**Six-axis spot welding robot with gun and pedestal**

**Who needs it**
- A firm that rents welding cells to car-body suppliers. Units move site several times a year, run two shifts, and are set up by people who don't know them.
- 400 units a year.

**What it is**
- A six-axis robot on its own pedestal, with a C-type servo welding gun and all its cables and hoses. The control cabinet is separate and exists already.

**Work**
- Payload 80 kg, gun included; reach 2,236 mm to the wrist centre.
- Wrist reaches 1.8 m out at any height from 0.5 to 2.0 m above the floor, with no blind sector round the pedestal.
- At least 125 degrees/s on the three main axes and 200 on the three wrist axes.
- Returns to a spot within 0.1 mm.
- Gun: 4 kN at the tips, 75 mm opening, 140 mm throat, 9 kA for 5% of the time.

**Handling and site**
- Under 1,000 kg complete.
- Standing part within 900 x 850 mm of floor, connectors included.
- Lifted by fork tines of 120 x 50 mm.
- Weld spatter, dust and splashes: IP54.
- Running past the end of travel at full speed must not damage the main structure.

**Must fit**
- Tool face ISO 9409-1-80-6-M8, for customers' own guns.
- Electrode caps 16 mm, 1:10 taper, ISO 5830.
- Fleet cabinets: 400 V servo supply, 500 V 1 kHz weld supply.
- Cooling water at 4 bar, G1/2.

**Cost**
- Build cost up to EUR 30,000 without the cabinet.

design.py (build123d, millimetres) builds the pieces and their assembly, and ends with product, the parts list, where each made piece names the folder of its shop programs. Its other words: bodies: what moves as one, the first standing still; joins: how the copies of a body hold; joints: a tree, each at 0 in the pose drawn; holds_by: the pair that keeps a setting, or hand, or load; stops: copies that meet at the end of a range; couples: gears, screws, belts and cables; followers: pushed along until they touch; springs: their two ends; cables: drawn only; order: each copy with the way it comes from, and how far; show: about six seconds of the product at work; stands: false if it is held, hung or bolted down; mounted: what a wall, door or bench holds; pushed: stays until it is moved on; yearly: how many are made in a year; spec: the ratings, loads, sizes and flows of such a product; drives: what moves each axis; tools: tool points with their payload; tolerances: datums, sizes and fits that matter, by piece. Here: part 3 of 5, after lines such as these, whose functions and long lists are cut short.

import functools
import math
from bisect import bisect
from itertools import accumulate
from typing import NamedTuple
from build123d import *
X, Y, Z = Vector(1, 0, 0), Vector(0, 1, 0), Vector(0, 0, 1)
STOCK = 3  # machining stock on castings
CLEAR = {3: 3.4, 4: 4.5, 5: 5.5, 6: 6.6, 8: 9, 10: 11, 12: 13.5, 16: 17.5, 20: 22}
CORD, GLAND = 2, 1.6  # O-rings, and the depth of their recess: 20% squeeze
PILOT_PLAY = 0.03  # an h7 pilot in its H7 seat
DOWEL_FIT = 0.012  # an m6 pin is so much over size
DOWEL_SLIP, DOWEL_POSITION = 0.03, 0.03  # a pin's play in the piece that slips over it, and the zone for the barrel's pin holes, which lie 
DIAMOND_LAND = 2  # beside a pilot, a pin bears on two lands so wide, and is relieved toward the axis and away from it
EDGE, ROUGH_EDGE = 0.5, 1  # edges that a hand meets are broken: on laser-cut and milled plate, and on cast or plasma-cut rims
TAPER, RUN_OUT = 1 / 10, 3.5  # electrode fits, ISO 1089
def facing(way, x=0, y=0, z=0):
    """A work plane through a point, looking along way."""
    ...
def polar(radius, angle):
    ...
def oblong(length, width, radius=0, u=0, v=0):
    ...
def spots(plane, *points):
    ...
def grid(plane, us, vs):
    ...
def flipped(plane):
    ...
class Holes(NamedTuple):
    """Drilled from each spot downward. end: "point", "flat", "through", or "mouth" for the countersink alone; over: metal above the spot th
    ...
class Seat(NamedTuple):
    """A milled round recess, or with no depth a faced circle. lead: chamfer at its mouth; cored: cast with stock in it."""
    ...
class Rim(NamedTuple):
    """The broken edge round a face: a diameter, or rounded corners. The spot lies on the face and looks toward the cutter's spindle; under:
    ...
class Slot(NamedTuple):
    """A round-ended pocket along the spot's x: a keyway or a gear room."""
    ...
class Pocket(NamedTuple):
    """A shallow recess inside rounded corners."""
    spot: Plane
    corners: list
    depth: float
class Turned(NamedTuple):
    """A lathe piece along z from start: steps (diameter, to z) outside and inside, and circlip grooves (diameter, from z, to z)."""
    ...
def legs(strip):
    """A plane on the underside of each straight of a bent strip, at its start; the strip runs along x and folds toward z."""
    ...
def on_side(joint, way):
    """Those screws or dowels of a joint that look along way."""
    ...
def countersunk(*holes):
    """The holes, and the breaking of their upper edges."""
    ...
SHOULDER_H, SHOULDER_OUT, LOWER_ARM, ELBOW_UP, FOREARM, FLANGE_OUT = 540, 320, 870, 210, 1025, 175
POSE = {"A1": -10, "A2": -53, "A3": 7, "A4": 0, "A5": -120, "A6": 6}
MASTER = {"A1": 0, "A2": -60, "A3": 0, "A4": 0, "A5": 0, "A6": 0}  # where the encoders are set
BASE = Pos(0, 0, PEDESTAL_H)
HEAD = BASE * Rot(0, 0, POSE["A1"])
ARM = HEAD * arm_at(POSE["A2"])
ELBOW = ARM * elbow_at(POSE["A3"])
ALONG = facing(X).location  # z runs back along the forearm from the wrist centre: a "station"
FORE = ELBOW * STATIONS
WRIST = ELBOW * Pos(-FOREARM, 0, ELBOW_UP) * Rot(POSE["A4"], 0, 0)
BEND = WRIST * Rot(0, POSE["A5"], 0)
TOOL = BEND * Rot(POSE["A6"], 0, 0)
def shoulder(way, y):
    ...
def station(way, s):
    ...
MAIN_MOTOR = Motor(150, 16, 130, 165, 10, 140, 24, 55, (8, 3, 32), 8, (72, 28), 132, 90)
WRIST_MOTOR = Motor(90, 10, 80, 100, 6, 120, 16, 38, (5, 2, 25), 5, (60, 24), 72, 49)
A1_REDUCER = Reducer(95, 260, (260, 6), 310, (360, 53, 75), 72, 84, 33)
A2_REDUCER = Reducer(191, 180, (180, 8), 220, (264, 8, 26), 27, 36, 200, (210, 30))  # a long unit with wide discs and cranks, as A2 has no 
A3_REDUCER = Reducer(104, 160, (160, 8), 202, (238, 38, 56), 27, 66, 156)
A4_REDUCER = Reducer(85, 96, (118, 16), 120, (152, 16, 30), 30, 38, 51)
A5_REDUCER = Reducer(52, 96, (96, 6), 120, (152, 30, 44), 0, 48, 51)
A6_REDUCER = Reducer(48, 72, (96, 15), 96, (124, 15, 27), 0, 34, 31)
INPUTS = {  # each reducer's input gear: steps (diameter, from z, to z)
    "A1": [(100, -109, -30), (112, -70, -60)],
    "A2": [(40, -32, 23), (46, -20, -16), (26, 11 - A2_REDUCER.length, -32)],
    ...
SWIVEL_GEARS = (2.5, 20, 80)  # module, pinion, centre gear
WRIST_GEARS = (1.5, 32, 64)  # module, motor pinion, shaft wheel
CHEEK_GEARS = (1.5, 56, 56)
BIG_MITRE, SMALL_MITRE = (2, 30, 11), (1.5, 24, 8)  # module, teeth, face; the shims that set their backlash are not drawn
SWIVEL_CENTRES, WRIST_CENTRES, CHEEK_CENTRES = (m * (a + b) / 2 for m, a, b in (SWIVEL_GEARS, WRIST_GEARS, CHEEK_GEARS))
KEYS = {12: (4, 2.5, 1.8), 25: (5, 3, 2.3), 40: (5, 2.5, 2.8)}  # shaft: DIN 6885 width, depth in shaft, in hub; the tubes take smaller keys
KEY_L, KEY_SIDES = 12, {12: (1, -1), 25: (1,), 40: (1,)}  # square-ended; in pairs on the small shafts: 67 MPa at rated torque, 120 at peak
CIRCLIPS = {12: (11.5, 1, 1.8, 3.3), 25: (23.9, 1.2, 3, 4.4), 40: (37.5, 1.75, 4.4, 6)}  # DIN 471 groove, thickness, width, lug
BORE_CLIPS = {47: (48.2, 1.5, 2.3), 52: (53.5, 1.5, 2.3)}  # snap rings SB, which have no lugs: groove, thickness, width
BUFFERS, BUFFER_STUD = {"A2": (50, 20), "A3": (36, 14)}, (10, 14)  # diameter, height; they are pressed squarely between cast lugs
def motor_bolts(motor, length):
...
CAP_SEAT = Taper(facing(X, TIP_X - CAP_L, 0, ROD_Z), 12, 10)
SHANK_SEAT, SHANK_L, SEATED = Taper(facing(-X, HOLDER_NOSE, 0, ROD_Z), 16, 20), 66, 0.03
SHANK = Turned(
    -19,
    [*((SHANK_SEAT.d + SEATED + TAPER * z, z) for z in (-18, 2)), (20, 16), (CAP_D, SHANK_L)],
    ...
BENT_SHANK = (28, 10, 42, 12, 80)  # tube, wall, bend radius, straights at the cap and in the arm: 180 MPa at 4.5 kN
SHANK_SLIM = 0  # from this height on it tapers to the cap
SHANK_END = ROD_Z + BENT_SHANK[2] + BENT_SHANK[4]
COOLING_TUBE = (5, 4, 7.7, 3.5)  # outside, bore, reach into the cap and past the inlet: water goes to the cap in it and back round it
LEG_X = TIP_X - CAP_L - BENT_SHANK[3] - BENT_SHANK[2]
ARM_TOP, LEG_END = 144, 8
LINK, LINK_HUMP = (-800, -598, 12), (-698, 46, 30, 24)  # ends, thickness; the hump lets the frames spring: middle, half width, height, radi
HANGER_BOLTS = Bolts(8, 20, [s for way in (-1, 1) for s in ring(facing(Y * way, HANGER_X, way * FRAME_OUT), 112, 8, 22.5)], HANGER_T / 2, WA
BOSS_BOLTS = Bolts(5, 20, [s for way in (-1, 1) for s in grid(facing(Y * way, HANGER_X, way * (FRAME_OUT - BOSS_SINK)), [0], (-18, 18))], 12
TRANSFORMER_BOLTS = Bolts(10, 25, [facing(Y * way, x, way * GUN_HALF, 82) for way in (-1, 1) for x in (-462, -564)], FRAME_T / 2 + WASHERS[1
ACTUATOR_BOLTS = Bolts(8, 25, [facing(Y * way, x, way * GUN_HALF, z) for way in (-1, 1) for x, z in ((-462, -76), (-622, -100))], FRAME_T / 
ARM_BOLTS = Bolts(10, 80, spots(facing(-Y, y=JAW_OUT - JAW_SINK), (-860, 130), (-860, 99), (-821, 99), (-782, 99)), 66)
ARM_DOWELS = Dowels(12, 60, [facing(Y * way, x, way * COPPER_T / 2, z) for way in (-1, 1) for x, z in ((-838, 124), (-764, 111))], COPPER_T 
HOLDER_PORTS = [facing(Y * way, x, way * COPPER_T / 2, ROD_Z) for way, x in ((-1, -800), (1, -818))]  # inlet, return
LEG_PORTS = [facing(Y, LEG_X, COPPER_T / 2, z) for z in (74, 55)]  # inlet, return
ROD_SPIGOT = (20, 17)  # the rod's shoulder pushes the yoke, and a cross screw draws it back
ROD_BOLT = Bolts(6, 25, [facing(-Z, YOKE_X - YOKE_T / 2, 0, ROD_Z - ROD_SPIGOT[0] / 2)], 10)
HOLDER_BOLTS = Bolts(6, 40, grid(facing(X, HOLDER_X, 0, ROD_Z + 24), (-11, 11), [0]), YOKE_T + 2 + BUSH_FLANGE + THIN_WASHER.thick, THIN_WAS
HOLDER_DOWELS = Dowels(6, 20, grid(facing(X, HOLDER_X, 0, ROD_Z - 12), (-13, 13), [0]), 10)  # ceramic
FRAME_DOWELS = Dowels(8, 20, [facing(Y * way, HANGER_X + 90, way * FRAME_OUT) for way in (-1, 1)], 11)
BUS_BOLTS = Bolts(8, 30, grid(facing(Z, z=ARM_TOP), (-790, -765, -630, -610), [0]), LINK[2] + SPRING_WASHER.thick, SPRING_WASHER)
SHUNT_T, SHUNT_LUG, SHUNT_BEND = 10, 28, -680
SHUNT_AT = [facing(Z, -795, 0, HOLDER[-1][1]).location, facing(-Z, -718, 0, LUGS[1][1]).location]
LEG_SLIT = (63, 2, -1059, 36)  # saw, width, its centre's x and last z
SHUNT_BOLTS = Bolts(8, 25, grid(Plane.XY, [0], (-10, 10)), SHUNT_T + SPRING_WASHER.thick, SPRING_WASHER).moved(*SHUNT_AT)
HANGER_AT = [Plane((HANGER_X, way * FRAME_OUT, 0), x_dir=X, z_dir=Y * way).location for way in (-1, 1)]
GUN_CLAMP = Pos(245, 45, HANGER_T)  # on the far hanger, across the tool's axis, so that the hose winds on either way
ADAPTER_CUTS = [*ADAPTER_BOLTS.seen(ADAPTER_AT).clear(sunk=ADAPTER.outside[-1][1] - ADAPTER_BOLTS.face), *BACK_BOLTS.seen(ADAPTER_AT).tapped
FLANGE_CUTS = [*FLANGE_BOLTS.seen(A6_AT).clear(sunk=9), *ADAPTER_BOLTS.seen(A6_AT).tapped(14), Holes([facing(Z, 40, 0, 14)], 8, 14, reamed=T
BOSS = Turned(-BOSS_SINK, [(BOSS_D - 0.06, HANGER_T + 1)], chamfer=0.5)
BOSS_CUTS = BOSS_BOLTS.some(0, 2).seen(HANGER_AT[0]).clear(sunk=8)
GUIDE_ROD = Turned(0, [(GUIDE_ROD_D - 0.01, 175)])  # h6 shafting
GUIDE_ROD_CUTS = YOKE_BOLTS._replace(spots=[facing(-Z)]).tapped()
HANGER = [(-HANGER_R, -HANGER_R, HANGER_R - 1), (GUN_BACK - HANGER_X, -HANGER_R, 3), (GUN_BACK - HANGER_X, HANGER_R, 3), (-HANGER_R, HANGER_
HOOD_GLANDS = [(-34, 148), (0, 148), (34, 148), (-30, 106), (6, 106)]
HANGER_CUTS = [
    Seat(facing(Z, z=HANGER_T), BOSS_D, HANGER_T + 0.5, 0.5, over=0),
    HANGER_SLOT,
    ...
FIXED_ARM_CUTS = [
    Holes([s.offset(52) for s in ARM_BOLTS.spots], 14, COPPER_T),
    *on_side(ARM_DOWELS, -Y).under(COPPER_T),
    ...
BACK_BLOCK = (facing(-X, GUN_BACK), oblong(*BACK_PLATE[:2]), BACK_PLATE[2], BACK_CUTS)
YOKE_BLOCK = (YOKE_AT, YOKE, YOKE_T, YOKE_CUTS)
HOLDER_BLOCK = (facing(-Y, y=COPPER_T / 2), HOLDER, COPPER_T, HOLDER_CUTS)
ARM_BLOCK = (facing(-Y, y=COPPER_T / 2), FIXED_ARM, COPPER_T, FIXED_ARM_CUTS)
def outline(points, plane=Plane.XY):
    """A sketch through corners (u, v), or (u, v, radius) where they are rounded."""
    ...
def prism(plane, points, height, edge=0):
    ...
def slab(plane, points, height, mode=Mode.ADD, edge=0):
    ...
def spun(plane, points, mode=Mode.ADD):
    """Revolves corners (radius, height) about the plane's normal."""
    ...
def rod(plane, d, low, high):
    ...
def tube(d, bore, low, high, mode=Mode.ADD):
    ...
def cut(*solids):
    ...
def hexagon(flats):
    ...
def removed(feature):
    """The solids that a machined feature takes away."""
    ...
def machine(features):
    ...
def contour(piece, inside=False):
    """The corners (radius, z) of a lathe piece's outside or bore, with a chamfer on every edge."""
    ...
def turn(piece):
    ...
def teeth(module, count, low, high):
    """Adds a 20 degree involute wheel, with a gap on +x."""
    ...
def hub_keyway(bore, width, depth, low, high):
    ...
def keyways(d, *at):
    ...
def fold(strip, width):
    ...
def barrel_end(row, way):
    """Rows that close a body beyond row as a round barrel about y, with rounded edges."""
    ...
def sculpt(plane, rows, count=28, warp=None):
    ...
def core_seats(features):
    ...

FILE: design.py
def lower_arm_casting():
    along = Plane((0, 0, 0), x_dir=Z, z_dir=-X)
    rows = [(z, left, right, -half, half, n, n) for z, left, right, half, n in ARM_ROWS]
    room = [(z, left + ARM_WALL, right - ARM_WALL, low + ARM_WALL, high - ARM_WALL, 4, 4) for z, left, right, low, high, *_ in [(142, *rows[2][1:]), *rows[3:8]]]
    with BuildPart() as hollow:
        add(sculpt(along, room, 22))
        cut(*(rod(window, COVER_D + 24, -16, 60) for window in WINDOWS), rod(Plane(STOP_AT * facing(Y).location), 76, 0, 72))
        add([rod(window, WINDOW_D, -30, 50) for window in WINDOWS])
    with BuildPart() as arm:
        add(sculpt(along, barrel_end(rows[0], -1) + rows + barrel_end(rows[-1], 1), 44))
        spun(facing(Y, y=ARM_FACE), ARM_BARREL)
        spun(facing(Y, 0, ARM_TOP_FACE, LOWER_ARM), [(0, -STOCK), (ARM_TOP_R, -STOCK), (ARM_TOP_R, 54, 20), (92, 70), (0, 70)])
        slab(Plane(Rot(0, MASTER["A2"], 0) * Pos(0, -146, 118)), oblong(30, 106, 5), ZERO_PAD_R - 118, edge=3)
        slab(ARM_STRIKE, oblong(44, 40, 6), 34, edge=3)
        slab(Plane(STOP_AT * facing(Y, y=-21).location), STOP_LUG, 80, edge=2)
        add([rod(ARM_BOSS, 24, -14, 0), rod(WINDOWS[0], COVER_D + 4, -20, STOCK), *(rod(pad, BUFFERS["A2"][0] + 4, -14, 0) for pad in A2_STRIKES)])
        for at in ARM_CLAMPS:
            slab(Plane(at).offset(-66), oblong(CLAMP_L + 6, CLAMP_W + 6, 8), 66 + STOCK)
        cut(hollow.part, rod(facing(-Y, y=ARM_FACE), 3 * BARREL_R, STOCK, 20))
        spun(facing(Y, 0, ARM_WELL[1], LOWER_ARM), [(0, 0), (ARM_WELL[0], 0, 8), (ARM_WELL[0] + 3, 60), (0, 60)], Mode.SUBTRACT)
        cut(*(rod(window, COVER_D, STOCK, 50) for window in WINDOWS))
        core_seats(ARM_CUTS)
        spun(facing(Y, y=ARM_FACE), A2_ROOM, Mode.SUBTRACT)  # rooms for the reducers
        spun(A3_RECESS, [(0, STOCK), (86, STOCK), (90, -1), (104, -1, 2), (105, 40), (0, 40)], Mode.SUBTRACT)
    return arm.part


def make_lower_arm():
    with BuildPart() as arm:
        add(lower_arm_casting())
        machine(ARM_CUTS + ARM_JIG)
    return arm.part


def elbow_housing_casting():
    rows = [(*row, row[-1]) for row in ELBOW_ROWS]
    with BuildPart() as housing:
        add(sculpt(Plane(Rot(0, -ELBOW_LINE, 0)), barrel_end(rows[0], -1) + rows, 24))
        add(sculpt(Plane((-FOREARM, 0, ELBOW_UP)), [(s, left, right, -half, half, n, n) for s, left, right, half, n in CASE_ROWS], 8))
        spun(facing(-Y, y=ELBOW_FACE), [(0, -STOCK), (ELBOW_R + 1, -STOCK), (ELBOW_R + 1, 46, 30), (ELBOW_R - 8, 66), (0, 66)])
        slab(Plane(ELBOW_STRIKE * facing(-Y, y=18).location), ELBOW_LUG, 36)
        slab(Plane(OUTRIGGER_AT).offset(-44), oblong(60, OUTRIGGER_W, 8, 30), 44 + STOCK)
        slab(GUARD_AT.offset(-20), oblong(72, 80, 8, -14), 20 + STOCK)
        spun(facing(-Z, -256, 52, ELBOW_UP - 70), [(0, 0), (13, 0), (12, 44, 3), (0, 44)])  # boss for the user's fittings
        spun(ELBOW_BUFFER, [(0, 0), (20, 0, 2), (21, -26), (0, -26)])
        spun(facing(-Y, y=A3_MOTOR_FACE), [(0, STOCK), (101, STOCK), (110, 24), (0, 24)], Mode.SUBTRACT)
        core_seats(ELBOW_CUTS)
        spun(station(X, 0), [(0, CASE_FRONT), (54, CASE_FRONT), (54, 768), (86, 768, 8), (88, 816, 8), (0, 816)], Mode.SUBTRACT)  # gear room
        slab(facing(-Y, y=-54), ELBOW_ROOM, 68, Mode.SUBTRACT, 6)
    return housing.part


def make_elbow_housing():
    with BuildPart() as housing:
        add(elbow_housing_casting())
        machine(ELBOW_CUTS + ELBOW_JIG)
    return housing.part


def forearm_casting():
    with BuildPart() as forearm:
        spun(Plane.XY, [(0, FOREARM_SKIN[0][1]), *FOREARM_SKIN, (0, FOREARM_SKIN[-1][1])])
        slab(Plane(GUIDE_AT).offset(-56), oblong(*GUIDE_BOSS[1:], 16), 56 + STOCK)
        slab(Plane(Rot(0, 0, 245) * facing(X, 58, 0, 602).location), oblong(26, 16, 4), 11, edge=1.5)  # pad for a cable tie
        spun(Plane.XY, [(0, FOREARM_ROOM[0][1]), *FOREARM_ROOM, (0, FOREARM_ROOM[-1][1])], Mode.SUBTRACT)
    return forearm.part


def make_forearm():
    with BuildPart() as forearm:
        add(forearm_casting())
        machine(FOREARM_CUTS)
    return forearm.part


def wrist_housing_casting():
    cored = FORK_SHOULDER / 2 - STOCK
    with BuildPart() as wrist:
        spun(Plane((0, 0, 0), x_dir=-X, z_dir=Y), CROSS)
        spun(Plane((0, 0, 0), x_dir=-Y, z_dir=X), NECK)
        fillet(wrist.edges(Select.NEW), NECK_BLEND)
        slab(flipped(NECK_LUG), oblong(13, 22, 3), 11.5, edge=1)
        spun(facing(Y), [(0, -60), (cored, -60), (cored, BEVEL_ROOM_FLOOR), (35, BEVEL_ROOM_FLOOR, 3), (35, 70), (0, 70)], Mode.SUBTRACT)  # bevel room
        spun(facing(X), [(0, 0), (33.5, 0), (33.5, 62), (30, 66), (30, 170), (0, 170)], Mode.SUBTRACT)
    return wrist.part


def make_wrist_housing():
    with BuildPart() as wrist:
        add(wrist_housing_casting())
        machine(WRIST_CUTS)
    return wrist.part


def bend_body_casting():
    with BuildPart() as body:
        slab(facing(-Y, y=GEAR_CASE_Y[1]), GEAR_CASE, GEAR_CASE_Y[1] - GEAR_CASE_Y[0] + STOCK)
        fillet(body.edges().group_by(Axis.Y)[-1], 8)
        spun(facing(-X), BEND_NOSE)
        slab(facing(-Y), [(-58, -14, 12), (-100, -50, 10), (-130, -44, 4), (-130, 44, 4), (-100, 50, 10), (-58, 14, 12)], 60)  # web round the second spindle
        slab(facing(Y), [(-133.5, -46, 8), (-87, -53, 8), (-87, 53, 8), (-133.5, 46, 8)], CHEEK_Y[0] + STOCK)
        core_seats(BEND_CUTS)
    return body.part


def make_bend_body():
    with BuildPart() as body:
        add(bend_body_casting())
        machine(BEND_CUTS)
    return body.part


def bend_cheek_casting():
    inner, outer = CHEEK_Y[0] - STOCK, CHEEK_Y[1] + STOCK
    with BuildPart() as cheek:
        slab(facing(Y, y=inner), CHEEK_TAIL, 54)
        slab(facing(Z, z=-100), [(-140, 84), (-30, 114), (-20, 130), (-140, 130)], 200, Mode.SUBTRACT)
        spun(facing(Y), [(0, inner), (CHEEK_R, inner), (CHEEK_R - 1, 108, 14), (66, outer), (0, outer)])
        spun(facing(Y), [(0, 50), (79, 50), (79, 85, 3), (63, 90, 3), (63, 103, 2), (0, 103)], Mode.SUBTRACT)
        core_seats(CHEEK_CUTS)
    return cheek.part


def make_bend_cheek():
    with BuildPart() as cheek:
        add(bend_cheek_casting())
        machine(CHEEK_CUTS)
    return cheek.part


def lifting_bracket_casting():
    y, z, length, height, wall = LIFT_FRAME
    with BuildPart() as bracket:
        slab(facing(X, -LIFT_T / 2), oblong(length, height, 20, y, z), LIFT_T)
        slab(facing(X, -LIFT_T / 2), oblong(length - 2 * wall, height - 2 * wall, 10, y, z), LIFT_T, Mode.SUBTRACT)
        fillet(bracket.edges().filter_by(Plane.YZ), 4)
        with BuildSketch(facing(X, -9)):
            add(outline(LIFT_EYE[0]))
            add(outline(LIFT_EYE[1]), mode=Mode.SUBTRACT)
        extrude(amount=18, dir=X)
        slab(facing(X, -14), LIFT_WEB, 28)
        slab(facing(-Y, y=STOCK), oblong(LIFT_ROOT[0], LIFT_ROOT[2], 10), LIFT_ROOT[1] + STOCK, edge=2)
        cut(rod(facing(X, 0, -150, 14), 30, -20, 20))
    return bracket.part


def make_lifting_bracket():
    with BuildPart() as bracket:
        add(lifting_bracket_casting())
        machine(LIFT_CUTS)
    return bracket.part


# ---------------------------------------------------------------- turned pieces, shafts and gears


def turned(piece, cuts=()):
    with BuildPart() as part:
        turn(piece)
        if cuts:
            machine(cuts)
    return part.part


def make_cable_sleeve():
    return turned(SLEEVE)


def make_lug_cap():
    return turned(NOSE_CAP)


def make_roll_barrel():
    return turned(BARREL, BARREL_CUTS)


def make_bearing_plate():
    return turned(BEARING_PLATE, PLATE_CUTS)


def make_bearing_sleeve():
    return turned(BEARING_SLEEVE)


def make_wheel_spacer():
    return turned(WHEEL_SPACER)


def make_swivel_pinion_washer():
    return disc(*SWIVEL_WASHER, [pierced(SWIVEL_WASHER[1], CLEAR[MAIN_MOTOR.end_screw], (0, 0))])


def make_pinion_washer():
    return disc(*PINION_WASHER, [pierced(PINION_WASHER[1], CLEAR[WRIST_MOTOR.end_screw], (0, 0))])


def make_outer_shaft():
    return turned(OUTER_SHAFT, keyways(*SHAFT_KEYS["A4"]))


def make_middle_shaft():
    return turned(MIDDLE_SHAFT, keyways(*SHAFT_KEYS["A5"]))


def make_inner_shaft():
    return turned(INNER_SHAFT, keyways(*SHAFT_KEYS["A6"]))


def make_spindle():
    return turned(SPINDLE, keyways(12, *SPINDLE_KEYS))


def make_spindle_cartridge():
    return turned(CARTRIDGE, CARTRIDGE_BOLTS.clear())


def make_tool_flange():
    return turned(TOOL_FLANGE, FLANGE_CUTS)


def make_guide_roller():
    return turned(ROLLER)


def make_roller_axle():
    return turned(ROLLER_AXLE, AXLE_CUTS)


def make_hose_bush():
    return turned(HOSE_BUSH)


def make_hose_anchor():
    return turned(HOSE_ANCHOR)


def make_spring_collar():
    return turned(SPRING_COLLAR)


def make_gun_adapter():
    return turned(ADAPTER, ADAPTER_CUTS)


def make_centring_boss():
    return turned(BOSS, BOSS_CUTS)


def make_guide_rod():
    return turned(GUIDE_ROD, GUIDE_ROD_CUTS)


def make_straight_shank():
    return turned(SHANK)


def spur_gear(gear):
    with BuildPart() as wheel:
        teeth(gear.module, gear.teeth, 0, gear.width)
        if gear.hub:
            add(rod(Plane.XY, gear.hub[0], gear.width, gear.length))
        spun(Plane.XY, [(0, 0), *contour(gear.blank(), True), (0, gear.length)], Mode.SUBTRACT)
        hub_keyway(gear.bore, *gear.keyway, 0, gear.length)
    return wheel.part


def make_swivel_pinion():
    return spur_gear(SWIVEL_PINION)


def make_roll_pinion():
    return spur_gear(PINIONS["A4"])


def make_bend_pinion():
    return spur_gear(PINIONS["A5"])


def make_flange_pinion():
    return spur_gear(PINIONS["A6"])


def make_roll_wheel():
    return spur_gear(WHEELS["A4"])


def make_bend_wheel():
    return spur_gear(WHEELS["A5"])


def make_flange_wheel():
    return spur_gear(WHEELS["A6"])


def make_transfer_gear():
    return spur_gear(TRANSFER_GEAR)


# ---------------------------------------------------------------- plate and sheet


def plate(points, thickness, cuts=()):
    with BuildPart() as part:
        extrude(outline(points), thickness, dir=Z)
        if cuts:
            machine(cuts)
    return part.part


def deburred(blank, axis=Axis.Z):
    """The piece with the outline and the cut-outs of its two faces across axis chamfered."""
    with BuildPart() as part:
        add(blank)
        chamfer([edge for face in part.faces().filter_by(axis) for wire in face.wires() if len(wire.edges()) > 1 for edge in wire.edges()], EDGE)
    return part.part


def disc(d, thickness, cuts):
    with BuildPart() as part:
        with BuildSketch():
            Circle(d / 2)
        extrude(amount=thickness)
        machine(cuts)
    return part.part


def pierced(thickness, d, *points):
    return Holes(spots(facing(Z, z=thickness), *points), d, thickness)


def pedestal_top_blank():
    thickness = PEDESTAL_TOP[2] + PEDESTAL_STOCK
    return plate(oblong(*PEDESTAL_TOP[:2], PEDESTAL_CORNER), thickness, [Pocket(facing(Z, z=thickness), TRUNK_WINDOW, thickness)])


def make_pedestal_top():
    with BuildPart() as top:
        add(pedestal_top_blank())
        machine(PEDESTAL_CUTS + TOP_RIMS)
        chamfer([edge for face in top.faces().filter_by(Axis.Z) for wire in face.inner_wires() if len(wire.edges()) > 1 for edge in wire.edges()], ROUGH_EDGE)
    return top.part


def make_pedestal_foot():
    x, y, d = ANCHORS
    return deburred(plate(oblong(*PEDESTAL_FOOT[:2], PEDESTAL_CORNER), PEDESTAL_FOOT[2], [pierced(PEDESTAL_FOOT[2], d, *((a * x, b * y) for a in (-1, 0, 1) for b in (-1, 0, 1) if a or b)), pierced(PEDESTAL_FOOT[2], 400, (0, 0)), *FOOT_THREADS]))


def wall_corners(top):
    foot = top / 2 + WALL_SLANT * polar(1, PEDESTAL_FLARE)[1]
    return [(-foot, 0), (foot, 0), (top / 2, WALL_SLANT), (-top / 2, WALL_SLANT)]


def pedestal_wall(top, cuts=()):
    return plate(wall_corners(top), PEDESTAL_WALL, cuts)


def pedestal_side_blank():
    return pedestal_wall(SIDE_TOP, [pierced(PEDESTAL_WALL, *PEDESTAL_PORT)])

def make_pedestal_side():
    with BuildPart() as side:
        add(pedestal_side_blank())
        corners = side.faces().sort_by(Axis.Z)[-1].outer_wire().edges().filter_by(Axis.X, reverse=True)
        chamfer(corners + side.edges().filter_by(GeomType.CIRCLE), EDGE)
    return side.part


def make_pedestal_end():
    return pedestal_wall(PEDESTAL_NECK[1] - 0.2)


def make_connector_plate():
    t = PANEL[2]
    with BuildPart() as panel:
        slab(Plane.XY, oblong(*PANEL[:2], 8), t)
        slab(Plane.XY, oblong(112, 35, 3, *ROBOT_PLUG), t, Mode.SUBTRACT)
        slab(Plane.XY, oblong(BOARD[0] + 6, BOARD[1] + 6, 5, *BOARD_AT), t, Mode.SUBTRACT)
        machine([*PANEL_BOLTS.seen(PANEL_AT.location).clear(), pierced(t, WELD_THREAD + 0.4, WELD_PLUG), pierced(t, GUN_THREAD + 0.4, GUN_PLUG), *PANEL_THREADS])
    return deburred(panel.part)


def make_front_cover():
    return plate(oblong(*FRONT_COVER[:2], 6), FRONT_COVER[2], FRONT_BOLTS.seen(FRONT_COVER_AT.location).clear())


def dog_outline():
    with BuildSketch() as sketch:
        SlotCenterPoint((-DOG[0] / 2, 0), (0, 0), DOG[1])
    return sketch.sketch


def make_swivel_dog():
    with BuildPart() as dog:
        extrude(dog_outline(), DOG[2])
        machine(DOG_CUTS)
    return dog.part


def make_crush_tube():
    with BuildPart() as crush:
        slab(facing(X, z=CRUSH_W / 2), oblong(CRUSH_W, CRUSH_W, CRUSH_R), CRUSH_L)
        slab(facing(X, z=CRUSH_W / 2), oblong(CRUSH_W - 2 * CRUSH_WALL, CRUSH_W - 2 * CRUSH_WALL, CRUSH_R - CRUSH_WALL), CRUSH_L, Mode.SUBTRACT)
        machine(CRUSH_CUTS)
    return crush.part


def make_battery_hatch():
    return plate(oblong(*HATCH[:2], 6), HATCH[2], HATCH_CUTS)


def make_battery_board():
    return plate(oblong(*BOARD[:2]), BOARD[2], [pierced(BOARD[2], 3.2, *oblong(2 * BOARD_HOLES[0], 2 * BOARD_HOLES[1]), *((x, BOARD_CELL) for x in (-8.5, 8.5)))])


def make_arm_cover():
    return disc(COVER_D, COVER_T, COVER_BOLTS.clear())


def make_cheek_cover():
    return disc(*CHEEK_COVER, CHEEK_COVER_BOLTS.seen(CHEEK_COVER_AT).clear())


def make_motor_guard():
    with BuildPart() as guard:
        slab(Plane.XY, GUARD, GUARD_T)
        slab(Plane.XY, [(60, -48, 10), (110, -80, 10), (200, -80, 10), (200, 80, 10), (110, 80, 10), (60, 48, 10)], GUARD_T, Mode.SUBTRACT)
        machine([*GUARD_BOLTS.seen(GUARD_AT.location).clear(), *GUARD_THREADS])
    return deburred(guard.part)


def make_guide_plate():
    return deburred(plate(GUIDE, GUIDE_T, [*GUIDE_BOLTS.clear(), *ROLLER_BOLT.clear(), *(Slot(facing(Z, x, y, GUIDE_T), length, width, GUIDE_T) for x, y, length, width in GUIDE_SLOTS), pierced(GUIDE_T, CLEAR[6], *GUIDE_HOLES), *GUIDE_THREADS]))


def make_harness_post():
    with BuildPart() as post:
        fold(POST, POST_W)
        machine(POST_CUTS)
    return post.part


def make_harness_stay():
    with BuildPart() as stay:
        slab(legs(STAY)[1], STAY_LEG, STAY_T)
        chamfer([edge for face in stay.faces().filter_by(Axis.X) for edge in face.edges().sort_by(Axis.Z)[:-1]], EDGE)
        fold(STAY, STAY_W)
        machine(STAY_CUTS)
    return stay.part


def outrigger_blank():
    with BuildPart() as outrigger:
        fold(OUTRIGGER, OUTRIGGER_W)
        machine([*OUTRIGGER_CUTS, *(Holes([at], d + 0.4, OUTRIGGER.thickness) for at, (*_, d) in zip(BULKHEAD_AT, BULKHEADS))])
    return outrigger.part


def make_outrigger():
    return deburred(outrigger_blank(), Axis.Y)


def frame_pocket(way):
    return Pocket(facing(Y * way, y=way * FRAME_OUT), [(x, -way * z, radius) for x, z, radius in FRAME_POCKET], 1.5)


def frame_cuts(way):
    out = Y * way
    jaw = [facing(out, s.origin.X, way * JAW_OUT, s.origin.Z) for s in ARM_BOLTS.spots]
    return [
        Seat(facing(out, HANGER_X, way * FRAME_OUT), BOSS_D, BOSS_SINK, 0.3, over=0),
        frame_pocket(way),
        *countersunk(Holes([s.offset(-JAW_SINK) for s in jaw], 24, 0, "flat", JAW_SINK)),
        Holes(jaw, CLEAR[10], JAW_OUT - JAW_IN),
        *(hole for bolts in (on_side(TRANSFORMER_BOLTS, out), on_side(ACTUATOR_BOLTS, out)) for hole in countersunk(*bolts.sunk(FRAME_T - bolts.face)) + bolts.clear()),
        *on_side(HANGER_BOLTS, out).tapped(FRAME_T),
        *on_side(BOSS_BOLTS, out).tapped(FRAME_T - BOSS_SINK),
        *on_side(FRAME_DOWELS, out).under(FRAME_T),
        *on_side(ARM_DOWELS, out).over(gap=JAW_IN - COPPER_T / 2),
    ]


def frame_rim(way, y, side):
    """The frame's outline on a face at y that looks outward (side 1) or inward."""
    return Rim(facing(Y * way * side, y=way * y), corners=[(x, -way * side * z, radius) for x, z, radius in FRAME_OUTLINE], size=EDGE)


def ramp_toe(ramp):
    """Where a ramp's fillet runs out; the plane looks over the low face."""
    (ridge, high), (foot, low) = ramp
    return facing(X * math.copysign(1, foot - ridge), foot).offset(FRAME_R * math.tan(math.atan(abs((high - low) / (ridge - foot))) / 2))


def gun_frame(way):
    rear, front = FRAME_REAR + 10, LEG_X
    plan = [(rear, GUN_HALF), (rear, FRAME_OUT), OUTER_RAMP[0], (*OUTER_RAMP[1], FRAME_R), (front, JAW_OUT), (front, JAW_IN), INNER_RAMP[0], (*INNER_RAMP[1], FRAME_R)]
    with BuildPart() as frame:
        slab(facing(-Y, y=100), FRAME_OUTLINE, 200)
        slab(facing(Z * way, z=-200 * way), plan, 400, Mode.INTERSECT)
        machine(frame_cuts(way))
        outside = frame.faces().sort_by(Axis((0, 0, 0), Y * way))[-1]
        chamfer(max(outside.inner_wires(), key=lambda wire: len(wire.edges())).edges(), EDGE)  # the pocket
        for side, ramp in ((1, OUTER_RAMP), (-1, INNER_RAMP)):
            high, low = (removed(frame_rim(way, y, side))[0] for _, y in ramp)
            cut(high, low.split(ramp_toe(ramp)))
    return frame.part


def make_left_gun_frame():
    return gun_frame(-1)


def make_right_gun_frame():
    return gun_frame(1)


def make_arm_insulator():
    return plate(oblong(124, 62, 3, -816, 115), 2, [pierced(2, d, *((s.origin.X, s.origin.Z) for s in joint.spots)) for d, joint in ((CLEAR[10], ARM_BOLTS), (ARM_DOWELS.d + 0.5, on_side(ARM_DOWELS, Y)))])


def make_holder_insulator():
    return plate(oblong(44, 60, 3, v=7), 2, [pierced(2, CLEAR[6], *((s.origin.Y, s.origin.Z - ROD_Z) for s in HOLDER_BOLTS.spots + HOLDER_DOWELS.spots))])


# ---------------------------------------------------------------- milled pieces


def cover_spigot():
    with BuildSketch(SPIGOT_END) as spigot:
        SlotCenterToCenter(CHEEK_CENTRES, COVER_SPIGOT[0])
    return spigot.sketch


def make_gear_cover():
    with BuildPart() as cover:
        slab(Plane.XY, GEAR_CASE, GEAR_COVER_T)
        extrude(cover_spigot(), COVER_SPIGOT[2], dir=Z)
        machine(GEAR_COVER_CUTS)
    return cover.part


def clamp_half(cap):
    with BuildSketch(facing(-Y, y=CLAMP_W / 2)) as half:
        if cap:
            with Locations((0, CLAMP_H)):
                Circle(CLAMP_BORE / 2 + 6)
                Rectangle(CLAMP_L, 40, align=(Align.CENTER, Align.MAX), mode=Mode.SUBTRACT)
                Rectangle(CLAMP_L, CLAMP_EAR, align=(Align.CENTER, Align.MIN))
            fillet([v for v in half.vertices() if abs(v.Y - CLAMP_H - CLAMP_EAR) < 0.1 and abs(v.X) < CLAMP_SCREWS], 5.5)
        else:
            Rectangle(CLAMP_L, CLAMP_H, align=(Align.CENTER, Align.MIN))
        with Locations((0, CLAMP_H)):
            Circle(CLAMP_BORE / 2, mode=Mode.SUBTRACT)
    return half.sketch


def make_clamp_saddle():
    with BuildPart() as saddle:
        extrude(clamp_half(False), CLAMP_W, dir=-Y)
        machine(CLAMP_BOLTS.clear(CLAMP_H))
    return saddle.part


def make_clamp_cap():
    with BuildPart() as cap:
        extrude(clamp_half(True), CLAMP_W, dir=-Y)
        machine(CLAMP_BOLTS.clear(bottom=CLAMP_H))
    return cap.part


def block(plane, points, thickness, cuts):
    with BuildPart() as part:
        slab(plane, points, thickness)
        machine(cuts)
    return part.part


def make_gun_back_plate():
    return block(*BACK_BLOCK)


def make_gun_hanger():
    return deburred(plate(HANGER, HANGER_T, HANGER_CUTS))


def make_yoke():
    return block(*YOKE_BLOCK)


def make_moving_holder():
    return block(*HOLDER_BLOCK)


def make_fixed_arm():
    saw, width, x, z = LEG_SLIT
    with BuildPart() as arm:
        slab(*ARM_BLOCK[:3])
        chamfer(arm.faces().sort_by(Axis.Y)[0].edges() + arm.faces().sort_by(Axis.Y)[-1].edges(), ARM_CHAMFER)
        machine([*FIXED_ARM_CUTS, Slot(Plane((x, -width / 2, z - 30), x_dir=Z, z_dir=-Y), saw + 60, saw, width)])
    return arm.part


def shank_section(s):
    """Centre, heading and radius of the bent shank's taper, s along it from the bend's start."""
    d, _, radius, short, _ = BENT_SHANK
    lead, arc = SHANK_SLIM - ROD_Z - radius, radius * math.pi / 2
    bent = min(max(s, 0), arc)
    down, on = polar(1, math.degrees(bent / radius))
    heading = Vector(on, 0, -down)
    centre = Vector(LEG_X + radius * (1 - down), 0, ROD_Z + radius * (1 - on)) + heading * (s - bent)
    return centre, heading, (d + (CAP_D - d) * (s + lead) / (lead + arc + short)) / 2


def shank_stretches():
    """Stations along the taper: its straight, its bend, and the straight at the cap."""
    radius, short = BENT_SHANK[2:4]
    arc = radius * math.pi / 2
    return [ROD_Z + radius - SHANK_SLIM, 0], [arc * k / 6 for k in range(7)], [arc, arc + short]


def bent_bar(d):
    with BuildPart() as bar:
        with BuildLine():
            FilletPolyline((LEG_X, 0, SHANK_END), (LEG_X, 0, ROD_Z), CAP_SEAT.spot.origin, radius=BENT_SHANK[2])
        with BuildSketch(facing(Z, LEG_X, 0, SHANK_END)):
            Circle(d / 2)
        sweep()
    return bar.part


def make_bent_shank():
    d, wall, *_ = BENT_SHANK
    with BuildPart() as shank:
        add(rod(facing(Z, LEG_X), d, SHANK_SLIM, SHANK_END))
        for stretch in shank_stretches():
            add(Solid.make_loft([Wire.make_circle(r, Plane(centre, x_dir=Y, z_dir=heading)) for centre, heading, r in map(shank_section, stretch)]))
        cut(bent_bar(d - 2 * wall))
        machine([CAP_SEAT])
    return shank.part


def make_hose_spring():
    with BuildPart() as spring:
        tube(SPRING[1], SPRING[1] - 2 * SPRING[0], 0, SPRING_FITTED)
    return spring.part


# ---------------------------------------------------------------- bought units


def round_part(*points):
    with BuildPart() as part:
        spun(Plane.XY, points)
    return part.part


def plain_ring(d, bore, width, low=0):
    return round_part((bore / 2, low), (d / 2, low), (d / 2, low + width), (bore / 2, low + width))


def power_socket(m):
    return facing(X, m.flange / 2 + 14, 0, 26 - m.length)


def encoder_socket(m):
    return facing(X, m.cap[0] / 2 + 6, 0, -m.length - m.cap[1] / 2)


def motor_frame(m):
    half, relief, corner = m.flange / 2, m.circle / math.sqrt(8) - m.screw, m.flange / 8
    with BuildPart() as frame:
        slab(facing(-Z), oblong(m.flange - 6, m.flange - 6, corner), m.length)
        spun(facing(-Z), [(0, 0), (1.3 * half, 0), (1.3 * half, m.length - 52), (1.04 * half, m.length - 40), (half - 2, m.length, 10), (0, m.length)], Mode.INTERSECT)
        cut(*(prism(facing(-Z), oblong(half, half, m.screw, a * (relief + half / 2), b * (relief + half / 2)), m.length) for a in (-1, 1) for b in (-1, 1)))
        cut(*(prism(Plane(Rot(0, 0, side)).offset(52 - m.length), oblong(8, 4, 0, half - 3, relief * k / 3), m.length - 58 - m.plate) for side in (0, 90, 180, 270) for k in range(-2, 3)))  # cooling ribs
        cut(*(prism(facing(Z, z=-m.length), oblong(3, half, 0, relief * k / 4.5, side * (m.cap[0] / 2 + 3 + half / 2)), 7) for side in (-1, 1) for k in range(-3, 4)))
        slab(facing(-Z), oblong(m.flange, m.flange, corner), m.plate)
        add(rod(Plane.XY, m.spigot - PILOT_PLAY, 0, 4))
        slab(flipped(power_socket(m)), oblong(m.flange / 5 + 10, m.flange / 5 + 10, 4), 24)
        cut(rod(Plane.XY, m.stator, 10 - m.length, -m.plate - 4), rod(Plane.XY, m.shaft + 6.1, -m.length, 4), rod(power_socket(m), PLUGS["Straight plug" if m == WRIST_MOTOR else "Power plug"].outside[0][0], -PLUG_DEPTH, 0))
        machine(motor_bolts(m, 30).clear())
    return frame.part


def motor_winding(m):
    return plain_ring(m.stator, m.rotor + 1.5, m.length - m.plate - 48, 42 - m.length)


def motor_brake(m):
    return plain_ring(m.stator, m.shaft + 6.1, 28, 10 - m.length)


def motor_encoder(m):
    (d, high), back = m.cap, -m.length
    with BuildPart() as encoder:
        spun(Plane.XY, [(0, back - 12), (m.shaft / 2 + 4, back - 12), (m.shaft / 2 + 4, back), (d / 2, back), (d / 2 - 1, back - high, 6), (0, back - high)])
        add(rod(encoder_socket(m), 17, -10, 0))
        cut(rod(encoder_socket(m), PLUGS["Encoder plug"].outside[0][0], -PLUG_DEPTH, 0))
    return encoder.part


def motor_rotor(m):
    journal, drum, (width, proud, length) = m.shaft / 2 + 3, m.rotor / 2, m.key
    with BuildPart() as rotor:
        spun(Plane.XY, [(0, -m.length - 10), (journal, -m.length - 10), (journal, 38.1 - m.length), (drum, 38.1 - m.length), (drum, -m.plate - 4.1), (journal, -m.plate - 4.1), (journal, 5), (m.shaft / 2, 5), (m.shaft / 2, m.reach - 1), (m.shaft / 2 - 1, m.reach), (m.end_screw / 2, m.reach), (m.end_screw / 2, m.reach - 22), (0, m.reach - 22)])
        with BuildSketch(Plane((m.shaft / 2 - 2, 0, m.reach - 3 - length / 2), x_dir=Z, z_dir=X)):
            SlotOverall(length, width)
        extrude(amount=proud + 2)
    return rotor.part


def main_bearings(r):
    """The two angular contact bearings between a reducer's case and carrier: bore, outside, width, and their depths."""
    depth = min((r.body - r.carrier) / 2 - 4, 14)
    return r.carrier - depth, r.carrier + depth, depth, (r.nose[1] + 3 + depth, r.length - 3)


def reducer_case(r, bolts, pins, tapped=False, sunk=0):
    bore, outside, width, depths = main_bearings(r)
    with BuildPart() as case:
        tube(r.body - PILOT_PLAY, r.carrier + 0.1, -r.length, -r.nose[1] - 0.1)
        tube(r.flange[0], r.body - 1, -r.flange[2], -r.flange[1])
        tube(r.body + 1, r.body - 3.3, -r.seal - 1.4, -r.seal + 1.4, Mode.SUBTRACT)
        if r.tail:
            tube(r.body + 1, r.tail[0], -r.length, r.tail[1] - r.length, Mode.SUBTRACT)
        cut(*(rod(Plane.XY, outside, -depth, width - depth) for depth in depths))
        machine(bolts.tapped(r.flange[2] - r.flange[1]) if tapped else bolts.clear(sunk=sunk))
        if pins:
            machine(pins.over(r.flange[2] - r.flange[1], slip=0))
    return case.part


def reducer_bearing(r):
    bore, outside, width, _ = main_bearings(r)
    return plain_ring(outside, bore, width)


def reducer_carrier(r, bolts, steps, recess=(), pins=()):
    """The output carrier with cranks and discs, drawn as one, round the steps (diameter, from z, to z) of its input gear."""
    bore, outside, width, depths = main_bearings(r)
    with BuildPart() as carrier:
        add([rod(Plane.XY, r.carrier - PILOT_PLAY, -r.length, 0), rod(Plane.XY, r.nose[0] - PILOT_PLAY, -r.nose[1], 0)])
        for depth in depths:
            tube(outside, bore - 0.06, -depth - 0.03, width - depth + 0.03, Mode.SUBTRACT)
        cut(*(rod(Plane.XY, d + 0.1, low - 0.05, high + 0.05) for d, low, high in steps), *(rod(Plane.XY, d, -depth, 0) for d, depth in [(r.bore, r.length), *recess] if d))
        machine([*bolts.tapped(), *pins])
    return carrier.part


def input_gear(axis):
    """A reducer's input gear, whose teeth toward the crank wheels are not drawn."""
    with BuildPart() as gear:
        add([rod(Plane.XY, *step) for step in INPUTS[axis]])
        if axis == "A1":
            teeth(SWIVEL_GEARS[0], SWIVEL_GEARS[2], -125, -109)
            cut(rod(Plane.XY, 74, -130, 0))
        elif axis in ("A2", "A3"):
            low, high = (-27, 25) if axis == "A2" else (-122, -70)
            cut(rod(Plane.XY, MAIN_MOTOR.shaft, low, high))
            hub_keyway(MAIN_MOTOR.shaft, 8, 3.3, low, high)
        elif axis == "A4":
            cut(rod(Plane.XY, 31, -100, 0), rod(Plane.XY, 40, -100, -66))
            hub_keyway(40, KEYS[40][0], KEYS[40][2], -100, -66)
        else:
            d, apex, front, key = (25, -106, 33, 42) if axis == "A5" else (12, A6_FACE + CHEEK_CENTRES, 14, 21)
            tube(d + 2, *groove(d, apex + front, -1), Mode.SUBTRACT)
            machine(keyways(d, apex + key))
    return gear.part


def o_ring(d):
    with BuildPart() as seal:
        Torus(d / 2 - 0.8, 1)
    return seal.part


def cord_ring(bore, cord=CORD):
    with BuildPart() as seal:
        Torus((bore + cord) / 2, cord / 2)
    return seal.part


def make_cover_o_ring():
    radius = (COVER_SPIGOT[0] + CORD) / 2
    with BuildPart() as seal:
        for side in (-1, 1):
            with BuildSketch(facing(X * side, side * CHEEK_CENTRES / 2, -side * radius), mode=Mode.PRIVATE) as cord:
                Circle(CORD / 2)
            revolve(cord.sketch, Axis((side * CHEEK_CENTRES / 2, 0, 0), Z), 180)
            extrude(cord.sketch, -CHEEK_CENTRES)
    return seal.part


def mitre_gear(sizes, bore, front, back, hub):
    """A ground mitre gear with its apex at the origin and a gap on +x."""
    module, count, face = sizes
    cone = module * count / math.sqrt(2)
    toe = 1 - face / cone

    def point(height, part=1):
        return part * (cone + height) / math.sqrt(2), part * (cone - height) / math.sqrt(2)

    def gap(part):
        flank = [(-1.25, 0.46), (-0.5, 0.66), (0.2, 0.92), (1.2, 1.42)]  # height and half width, in modules
        corners = [(h, w) for h, w in flank] + [(h, -w) for h, w in flank[::-1]]
        return Wire.make_polygon([(point(h * module, part)[0], w * module * part, point(h * module, part)[1]) for h, w in corners])

    dish, heel = point(-2.8 * module, toe), point(-2.6 * module)
    with BuildPart() as gear:
        spun(Plane.XY, [(bore / 2, front), (dish[0], front), dish, point(module, toe), point(module), heel, (heel[0] - 1, heel[1] + 2 * module), (hub / 2, heel[1] + 3 * module), (hub / 2, back), (bore / 2, back)])
        with PolarLocations(0, count):
            add(Solid.make_loft([gap(toe - 0.05), gap(1.05)], ruled=True), mode=Mode.SUBTRACT)
        hub_keyway(bore, KEYS[bore][0], KEYS[bore][2], front, back)
    return gear.part


def bearing_ring(bore, outside, width, outer):
    """A shielded deep-groove bearing; the outer ring is drawn with balls and shields."""
    r, land, rim, w = bore / 2, (2.2 * bore + outside) / 6.4, (bore + 3.4 * outside) / 8.8, width
    race = [(land, 0.35 * w), (land - 0.6, 0.42 * w), (land - 0.6, 0.58 * w), (land, 0.65 * w)]
    if outer:
        return round_part((outside / 2, 0.4), (outside / 2 - 0.4, 0), (rim, 0), (rim, 0.4), (land + 0.04, 0.4), *((a + 0.04, b) for a, b in race), (land + 0.04, w - 0.4), (rim, w - 0.4), (rim, w), (outside / 2 - 0.4, w), (outside / 2, w - 0.4))
    return round_part((r, 0.4), (r + 0.4, 0), (land, 0), *race, (land, w), (r + 0.4, w), (r, w - 0.4))


def lip_seal(shaft, outside, width):
    r, h = shaft / 2, (outside - shaft) / 2
    shell = [(0.93, 0), (1, 0.1), (1, 0.9), (0.93, 1), (0.72, 1), (0.72, 0.28)]
    lip = [(0.36, 0.28), (0.36, 0.95), (0.23, 0.95), (0, 0.72), (0.2, 0.28), (0.22, 0)]
    return round_part(*((r + a * h, b * width) for a, b in shell), *((r + a * width, b * width) for a, b in lip))


def circlip(d):
    with BuildPart() as clip:
        if d in CIRCLIPS:
            across, thick, width, lug = CIRCLIPS[d]
            tube(across + 2 * width, across, 0, thick)
        else:
            across, thick, width = BORE_CLIPS[d]
            tube(across, across - 2 * width, 0, thick)
        slab(Plane.XY, oblong(d / 6, d, v=-d / 2), thick, Mode.SUBTRACT)
    return clip.part


def parallel_key(width):
    with BuildPart() as key:
        slab(Plane.XY, oblong(KEY_L, width), width)
        chamfer(key.edges().filter_by(Axis.X), 0.2)
    return key.part


@functools.cache
def cap_screw(size, length, washer):
    r, head = size / 2, {3: 5.5, 4: 7, 5: 8.5, 6: 10, 8: 13, 10: 16, 12: 18, 16: 24, 20: 30}[size] / 2
    with BuildPart() as screw:
        spun(Plane.XY, [(0, -length), (r - 0.5, -length), (r, 0.5 - length), (r, 0), (head, 0), (head, 0.9 * size), (head - 0.1 * size, size), (0, size)])
        slab(facing(Z, z=0.45 * size), hexagon(0.82 * size), size, Mode.SUBTRACT)
        if washer:
            add(rod(Plane.XY, washer.d, -washer.thick, 0))
    return screw.part


def make_dog_screw():
    d, shoulder, size, length = DOG_SCREW
    with BuildPart() as screw:
        turn(Turned(-length, [(size, 0), (d - 0.04, shoulder), (36, shoulder + 16)]))
        slab(facing(Z, z=shoulder + 7), hexagon(12), 9, Mode.SUBTRACT)
    return screw.part


def dowel(pins, drawn_by=0):
    return turned(Turned(0, [(pins.d + DOWEL_FIT, pins.length)]), [Holes([facing(Z, z=pins.length)], drawn_by, 10, "point")] * bool(drawn_by))

def diamond_pin(pins, head_sunk=False):
    """A round shank, pressed into the made piece, and a diamond head in the reducer: the pilot centres, and the pin only clocks."""
    end, head = (Plane.XY, pins.sunk) if head_sunk else (facing(-Z, z=pins.length), pins.length - pins.sunk)
    r, shank = (pins.d - DOWEL_SLIP) / 2, (pins.d + DOWEL_FIT) / 2
    with BuildPart() as pin:
        spun(end, [(0, 0), (r - EDGE, 0), (r, EDGE), (r, head), (shank, head + EDGE), (shank, pins.length - EDGE), (shank - EDGE, pins.length), (0, pins.length)])
        for side in (1, -1):
            slab(end, [(side * u, v) for u, v in ((DIAMOND_LAND / 2, r), (0.8 * r, 0), (DIAMOND_LAND / 2, -r), (pins.d, -r), (pins.d, r))], head, Mode.SUBTRACT)
    return pin.part


def buffer(d, height):
    return turned(Turned(-BUFFER_STUD[1], [(BUFFER_STUD[0], 0), (d, height)], chamfer=1))


def make_nut():
    with BuildPart() as nut:
        slab(Plane.XY, hexagon(16), 8)
        spun(Plane.XY, [(0, 8), (7.5, 8), (6.5, 10), (0, 10)])
        cut(rod(Plane.XY, 10, 0, 10))
    return nut.part


def make_standoff():
    with BuildPart() as standoff:
        slab(Plane.XY, hexagon(5.5), STANDOFF)
        add(rod(Plane.XY, 3, -6, 0))
        cut(rod(Plane.XY, 3, 2, STANDOFF))
    return standoff.part


def make_earth_lug():
    with BuildPart() as lug:
        slab(Plane.XY, [(-6, -6, 5.5), (16, -6, 3), (16, 6, 3), (-6, 6, 5.5)], EARTH_LUG_T)
        add(rod(facing(X, z=4), 7.5, 13, EARTH_LUG_L))
        machine(EARTH_BOLT.clear())
    return lug.part


def make_grease_plug():
    with BuildPart() as plug:
        add(rod(Plane.XY, 10, -8, 0))  # its thread tapers 1:16
        chamfer(plug.edges().filter_by(GeomType.CIRCLE), 0.6)
        slab(facing(Z, z=-4), hexagon(5), 4, Mode.SUBTRACT)
    return plug.part


def make_water_fitting():
    with BuildPart() as fitting:
        slab(Plane.XY, hexagon(14), 5)
        add([rod(Plane.XY, 10, -7, 0), rod(Plane.XY, 13.6, 5, 18)])
        cut(rod(Plane.XY, 6, -7, 18), rod(Plane.XY, 8.2, 6, 18))
    return fitting.part


def bulkhead(d, wall, bore=0):
    """A panel connector or hose coupling: collar on z = 0, thread through the wall."""
    low, high = -wall - BULKHEAD_ENDS[0], BULKHEAD_ENDS[1]
    with BuildPart() as part:
        slab(Plane.XY, hexagon(d + 6), 6)
        add(rod(Plane.XY, d, low, high))
        if bore:
            cut(rod(Plane.XY, bore, low, high), *(rod(Plane.XY, WATER_HOSE, z, z + HOSE_SOCKET) for z in (low, high - HOSE_SOCKET)))
    return part.part


def make_water_inlet():
    flats, high, shank = INLET
    with BuildPart() as inlet:
        slab(Plane.XY, hexagon(flats), high)
        add(rod(Plane.XY, WATER_THREAD, -shank, 0))
        cut(rod(Plane.XY, 8, -shank, high), rod(Plane.XY, INLET_PORT[0], high - INLET_PORT[2], high), rod(Plane.XY, WATER_HOSE, -shank, HOSE_SOCKET - shank))
    return inlet.part


def make_hose_nut():
    flats, length = HOSE_NUT
    return plate(hexagon(flats), length, [pierced(length, WATER_HOSE, (0, 0)), Seat(facing(-Z), WATER_THREAD, HOSE_SOCKET, over=0)])


def bulkhead_nut(d):
    return plate(hexagon(d + 6), 5, [pierced(5, d, (0, 0))])


def make_robot_connector():
    with BuildPart() as housing:
        slab(Plane.XY, oblong(140, 43, 4), 4)
        slab(Plane.XY, oblong(120, 43, 5), 28)
        slab(facing(-Z), oblong(108, 32, 3), 18)
        slab(facing(Z, z=16), oblong(112, 35, 3), 12, Mode.SUBTRACT)
        machine(PLUG_BOLTS.seen(Pos(*ROBOT_PLUG, PANEL[2])).clear())
    return housing.part


def junction_box(width, sockets, bolts):
    with BuildPart() as box:
        slab(Plane.XY, oblong(BOX_L, width, 6), BOX_H, edge=2)
        machine([*bolts.clear(), *(Seat(at, PLUGS[plug].outside[0][0], PLUG_DEPTH, over=0) if plug in PLUGS else Pocket(at, HOOD_INSERT, PLUG_DEPTH) for plug, at in sockets.values())])
    return box.part


def make_trunk_plug():
    flats, top = HOOD_GLAND
    with BuildPart() as plug:
        slab(Plane.XY, oblong(*HOOD[:2], 6), HOOD[2])
        fillet(plug.edges().group_by(Axis.Z)[-1], 4)
        slab(facing(-Z), HOOD_INSERT, PLUG_DEPTH)
        slab(facing(Z, z=HOOD[2]), hexagon(flats), 6)
        spun(Plane.XY, [(0, HOOD[2]), (flats / 2 - 1, HOOD[2]), (flats / 2 - 1, top, 4), (0, top)])
    return plug.part


def make_entry_frame():
    return plate(oblong(*ENTRY[:2], 5), ENTRY[2], [*ENTRY_BOLTS.seen(ENTRY_AT.location).clear(), *(pierced(ENTRY[2], d, at) for d, *_, at in HARNESS.values() if at)])


def make_angled_plug():
    with BuildPart() as plug:
        with BuildLine():
            FilletPolyline((0, 0, 0), (0, 0, 34), (-36, 0, 34), radius=16)
        with BuildSketch():
            Circle(13)
        sweep()
        add([rod(Plane.XY, 22, -10, 0), rod(Plane.XY, 30, 0, 14), rod(facing(-X, z=34), 29, 26, 44)])
    return plug.part


def make_transformer():
    front, rear, low, high = TRANSFORMER
    with BuildPart() as transformer:
        slab(facing(X, front, 0, (low + high) / 2), oblong(2 * GUN_HALF, high - low, 8), rear - front)
        for x in (front + 46, rear - 14):  # seams of the rectifier and the end cap
            seam = facing(X, x, 0, (low + high) / 2)
            cut(prism(seam, oblong(300, 300), 1.5) - prism(seam, oblong(2 * GUN_HALF - 2, high - low - 2, 7), 1.5))
        machine([*TRANSFORMER_BOLTS.tapped(), Holes([s for way in (-1, 1) for s in grid(facing(Y * way, 0, way * GUN_HALF, 144), (-468, -556), [0])], 8, 14, "point")])
    return transformer.part


def make_transformer_hood():
    front, rear, low, high = TRANSFORMER
    with BuildPart() as hood:
        slab(facing(X, rear, 0, high - 48), oblong(2 * GUN_HALF - 4, 92, 10), 22, edge=3)
        add([rod(facing(X, rear, y, z), 28, 20, 56) for y, z in HOOD_GLANDS])
    return hood.part


def terminal(lug, bolts):
    front, low, high = lug
    return block(facing(X, front, 0, (low + high) / 2), oblong(COPPER_T, high - low), TRANSFORMER[0] - front, bolts.tapped())


def make_actuator_body():
    front, rear, low, high = ACTUATOR
    axis = facing(X, 0, 0, ROD_Z)
    with BuildPart() as body:
        slab(facing(X, front, 0, (low + high) / 2), oblong(2 * GUN_HALF, high - low, 4), 40)
        slab(facing(X, front, 0, ROD_Z + 6), oblong(2 * GUN_HALF, 56, 8), rear - front)
        slab(facing(X, rear, 0, ROD_Z - 36), oblong(76, 136, 30), 34, edge=3)  # belt case
        slab(facing(X, rear - 76, 0, ROD_Z - 64), oblong(70, 70, 10), 80, edge=4)  # servo motor
        cut(rod(axis, ROD_D + 0.1, front, rear - 50), *(rod(s, GUIDE_ROD_D + 0.1, front, rear - 90) for s in grid(axis, (-GUIDE_ROD_Y, GUIDE_ROD_Y), [0])))
        machine(ACTUATOR_BOLTS.tapped())
    return body.part


def make_actuator_rod():
    with BuildPart() as ram:
        add(rod(facing(X, YOKE_X, 0, ROD_Z), ROD_D, 0, ACTUATOR[1] - 50 - STROKE[1] - YOKE_X))
        add(rod(facing(-X, YOKE_X, 0, ROD_Z), ROD_SPIGOT[0] - PILOT_PLAY, 0, ROD_SPIGOT[1]))
        machine(ROD_BOLT.tapped(ROD_SPIGOT[0]))
    return ram.part


def cooling_tube(*points):
    """Both ends are cut aslant, so that neither can be stopped by what it butts against."""
    d, bore, *_ = COOLING_TUBE
    with BuildPart() as pipe:
        with BuildLine():
            path = FilletPolyline(*points, radius=BENT_SHANK[2]) if len(points) > 2 else Line(*points)
        with BuildSketch(Plane(path @ 0, z_dir=path % 0)):
            Circle(d / 2)
            Circle(bore / 2, mode=Mode.SUBTRACT)
        sweep()
        cut(*(rod(Plane(path @ end - out * 0.4 * d, z_dir=out + Y), 3 * d, 0, d) for end, out in ((0, -(path % 0)), (1, path % 1))))
    return pipe.part


def make_straight_cooling_tube():
    return cooling_tube((HOLDER_PORTS[0].origin.X + COOLING_TUBE[3], 0, ROD_Z), (TIP_X - STROKE[0] + CAP_L - COOLING_TUBE[2], 0, ROD_Z))


def make_bent_cooling_tube():
    return cooling_tube((LEG_X, 0, LEG_PORTS[0].origin.Z + COOLING_TUBE[3]), (LEG_X, 0, ROD_Z), (TIP_X - CAP_L + COOLING_TUBE[2], 0, ROD_Z))


def make_laminated_link():
    (front, rear, thick), (middle, half, height, radius) = LINK, LINK_HUMP
    z = ARM_TOP + thick / 2
    with BuildPart() as link:
        with BuildLine():
            FilletPolyline((front, 0, z), (middle - half, 0, z), (middle, 0, z + height), (middle + half, 0, z), (rear, 0, z), radius=radius)
        with BuildSketch(facing(X, front, 0, z)):
            Rectangle(COPPER_T - 4, thick)
        sweep()
        machine(BUS_BOLTS.clear())
    return link.part


def make_electrode_cap():
    stem = [((CAP_SEAT.d + SEATED + TAPER * z) / 2, z) for z in (1 - CAP_SEAT.depth, TAPER_GAP)]
    return round_part((4, stem[0][1]), *stem, (CAP_D / 2, TAPER_GAP), (CAP_D / 2, 9, 6), (3, CAP_L), (0, CAP_L), (0, 8), (4, 8))


def make_shunt_lug():
    return plate(oblong(SHUNT_LUG, COPPER_T), SHUNT_T, SHUNT_BOLTS.some(0, 2).seen(SHUNT_AT[0]).clear())


# ---------------------------------------------------------------- where every copy stands, and on which body

MOTORS = {  # kind, body, place
    "A1": ("Main motor", "head", HEAD * A1_MOTOR_AT),
    "A2": ("Shoulder motor", "head", HEAD * A2_MOTOR_AT),
    "A3": ("Main motor", "upper arm", ELBOW * A3_MOTOR_AT),
    **{a: ("Wrist motor", "upper arm", ELBOW * at) for a, at in WRIST_MOTOR_AT.items()},
}
REDUCERS = {  # sizes, the case's body and place, the carrier's body and place, the input's body
    "A1": (A1_REDUCER, "head", HEAD * A1_AT, "base", BASE * A1_AT, "A1 input"),
    "A2": (A2_REDUCER, "lower arm", ARM * facing(-Y, y=A2_FACE).location, "head", HEAD * A2_AT, "A2 rotor"),
    "A3": (A3_REDUCER, "upper arm", ELBOW * A3_AT, "lower arm", ARM * Pos(0, 0, LOWER_ARM) * A3_AT, "A3 rotor"),
    "A4": (A4_REDUCER, "upper arm", FORE * A4_AT, "wrist", WRIST * ALONG * A4_AT, "A4 shaft"),
    "A5": (A5_REDUCER, "wrist", WRIST * A5_AT, "bend", BEND * A5_AT, "A5 input"),
    "A6": (A6_REDUCER, "bend", BEND * A6_AT, "gun", TOOL * A6_AT, "A6 input"),
}
PANEL_PLACE, POST_PLACE, GUARD_PLACE, GUIDE_PLACE, OUTRIGGER_PLACE = BASE * PANEL_AT.location, HEAD * POST_AT * Rot(0, 0, 90), ELBOW * GUARD_AT.location, FORE * GUIDE_AT, ELBOW * OUTRIGGER_AT
CLAMPS = [("head", POST_PLACE * POST_CLAMP), *(("lower arm", ARM * at) for at in ARM_CLAMPS), ("upper arm", GUARD_PLACE * GUARD_CLAMP), ("upper arm", OUTRIGGER_PLACE * OUTRIGGER_CLAMP), *(("upper arm", GUIDE_PLACE * at) for at in GUIDE_CLAMPS), ("gun", TOOL * HANGER_AT[1] * GUN_CLAMP), *(("base", BASE * STAY_AT * at) for at in STAY_CLAMPS)]
BOXES = [("head", POST_PLACE * POST_BOX), ("upper arm", GUARD_PLACE * GUARD_BOX)]

# Each gear is turned so that a tooth stands in its mate's gap.
FIRST_SPINDLE = 180 / SMALL_MITRE[1] + POSE["A5"]
SECOND_SPINDLE = meshed(CHEEK_GEARS, 180, FIRST_SPINDLE)
SPINDLES = [("first spindle", BEND * SPINDLE_AT[0] * Rot(0, 0, FIRST_SPINDLE)), ("second spindle", BEND * SPINDLE_AT[1] * Rot(0, 0, SECOND_SPINDLE))]
BEND_APEX = WRIST * facing(Y).location * Rot(0, 0, 180 / BIG_MITRE[1])
FLANGE_APEX = BEND * facing(-X, -CHEEK_CENTRES).location * Rot(0, 0, 180 / SMALL_MITRE[1] - SECOND_SPINDLE)
ROTORS = {
    "A1": HEAD * Pos(*polar(SWIVEL_CENTRES, SWIVEL_LINE), TABLE_TOP) * Rot(0, 0, meshed(SWIVEL_GEARS, SWIVEL_LINE)) * Rot(180, 0, 0),
    "A2": HEAD * shoulder(Y, A2_MOTOR_FACE).location,
    "A3": ELBOW * facing(Y, y=A3_MOTOR_FACE).location,
    **{a: FORE * Pos(*polar(WRIST_CENTRES, line), CASE_REAR) * Rot(0, 0, meshed(WRIST_GEARS, line)) * Rot(180, 0, 0) for a, line in WRIST_LINES.items()},
}
INPUT_AT = {"A1": HEAD * A1_AT, "A2": HEAD * A2_AT, "A3": ELBOW * A3_AT, "A4": FORE * A4_AT, "A5": BEND_APEX * Pos(0, 0, 106), "A6": FLANGE_APEX * Pos(0, 0, -A6_FACE - CHEEK_CENTRES)}
PINION_ON = {"A1": ("Swivel pinion", SWIVEL_PINION, 20), "A4": ("Roll pinion", PINIONS["A4"], 60), "A5": ("Bend pinion", PINIONS["A5"], 40), "A6": ("Flange pinion", PINIONS["A6"], 20)}  # name, gear, end screw's length


def on(body, *places):
    return [(body, place) for place in places]


def up(place, *heights):
    return [place * Pos(0, 0, z) for z in heights]


def keyed(body, place, d, *heights):
    return on(body, *(place * slot.spot.offset(-slot.depth).location for slot in keyways(d, *heights)))


def pinion_end(axis):
    return ROTORS[axis] * Pos(0, 0, 5 + PINION_ON[axis][1].length)


def pedestal_walls(inside, *turns):
    return on("base", *(Pos(0, 0, PEDESTAL_FOOT[2]) * Rot(0, 0, a) * Pos(0, -inside / 2 - WALL_SLANT * polar(1, PEDESTAL_FLARE)[1], 0) * Rot(90 - PEDESTAL_FLARE, 0, 0) for a in turns))


def in_clamp(number, side):
    body, place = CLAMPS[number - 1]
    return body, place * facing(Y * side, 0, side * CLAMP_W / 2, CLAMP_H).location


def at_spots(body, place, planes, lift=0):
    return on(body, *(place * s.offset(lift).location for s in planes))


COLLAR_PLACE, ROLLER_PLACE = in_clamp(7, 1)[1], GUIDE_PLACE * ROLLER_AT
EARTH_POINTS = [*on("base", PANEL_PLACE * PANEL_EARTH, FOOT_EARTH), ("head", HEAD * HEAD_EARTH), ("lower arm", ARM * ARM_EARTH), *on("upper arm", ELBOW * ELBOW_EARTH, OUTRIGGER_PLACE * OUTRIGGER_EARTH), ("base", BASE * BASE_EARTH)]
SOCKETS = {lead: (plug, body, place * at.location) for (body, place), sockets in zip(BOXES, (HEAD_SOCKETS, ELBOW_SOCKETS)) for lead, (plug, at) in sockets.items()}
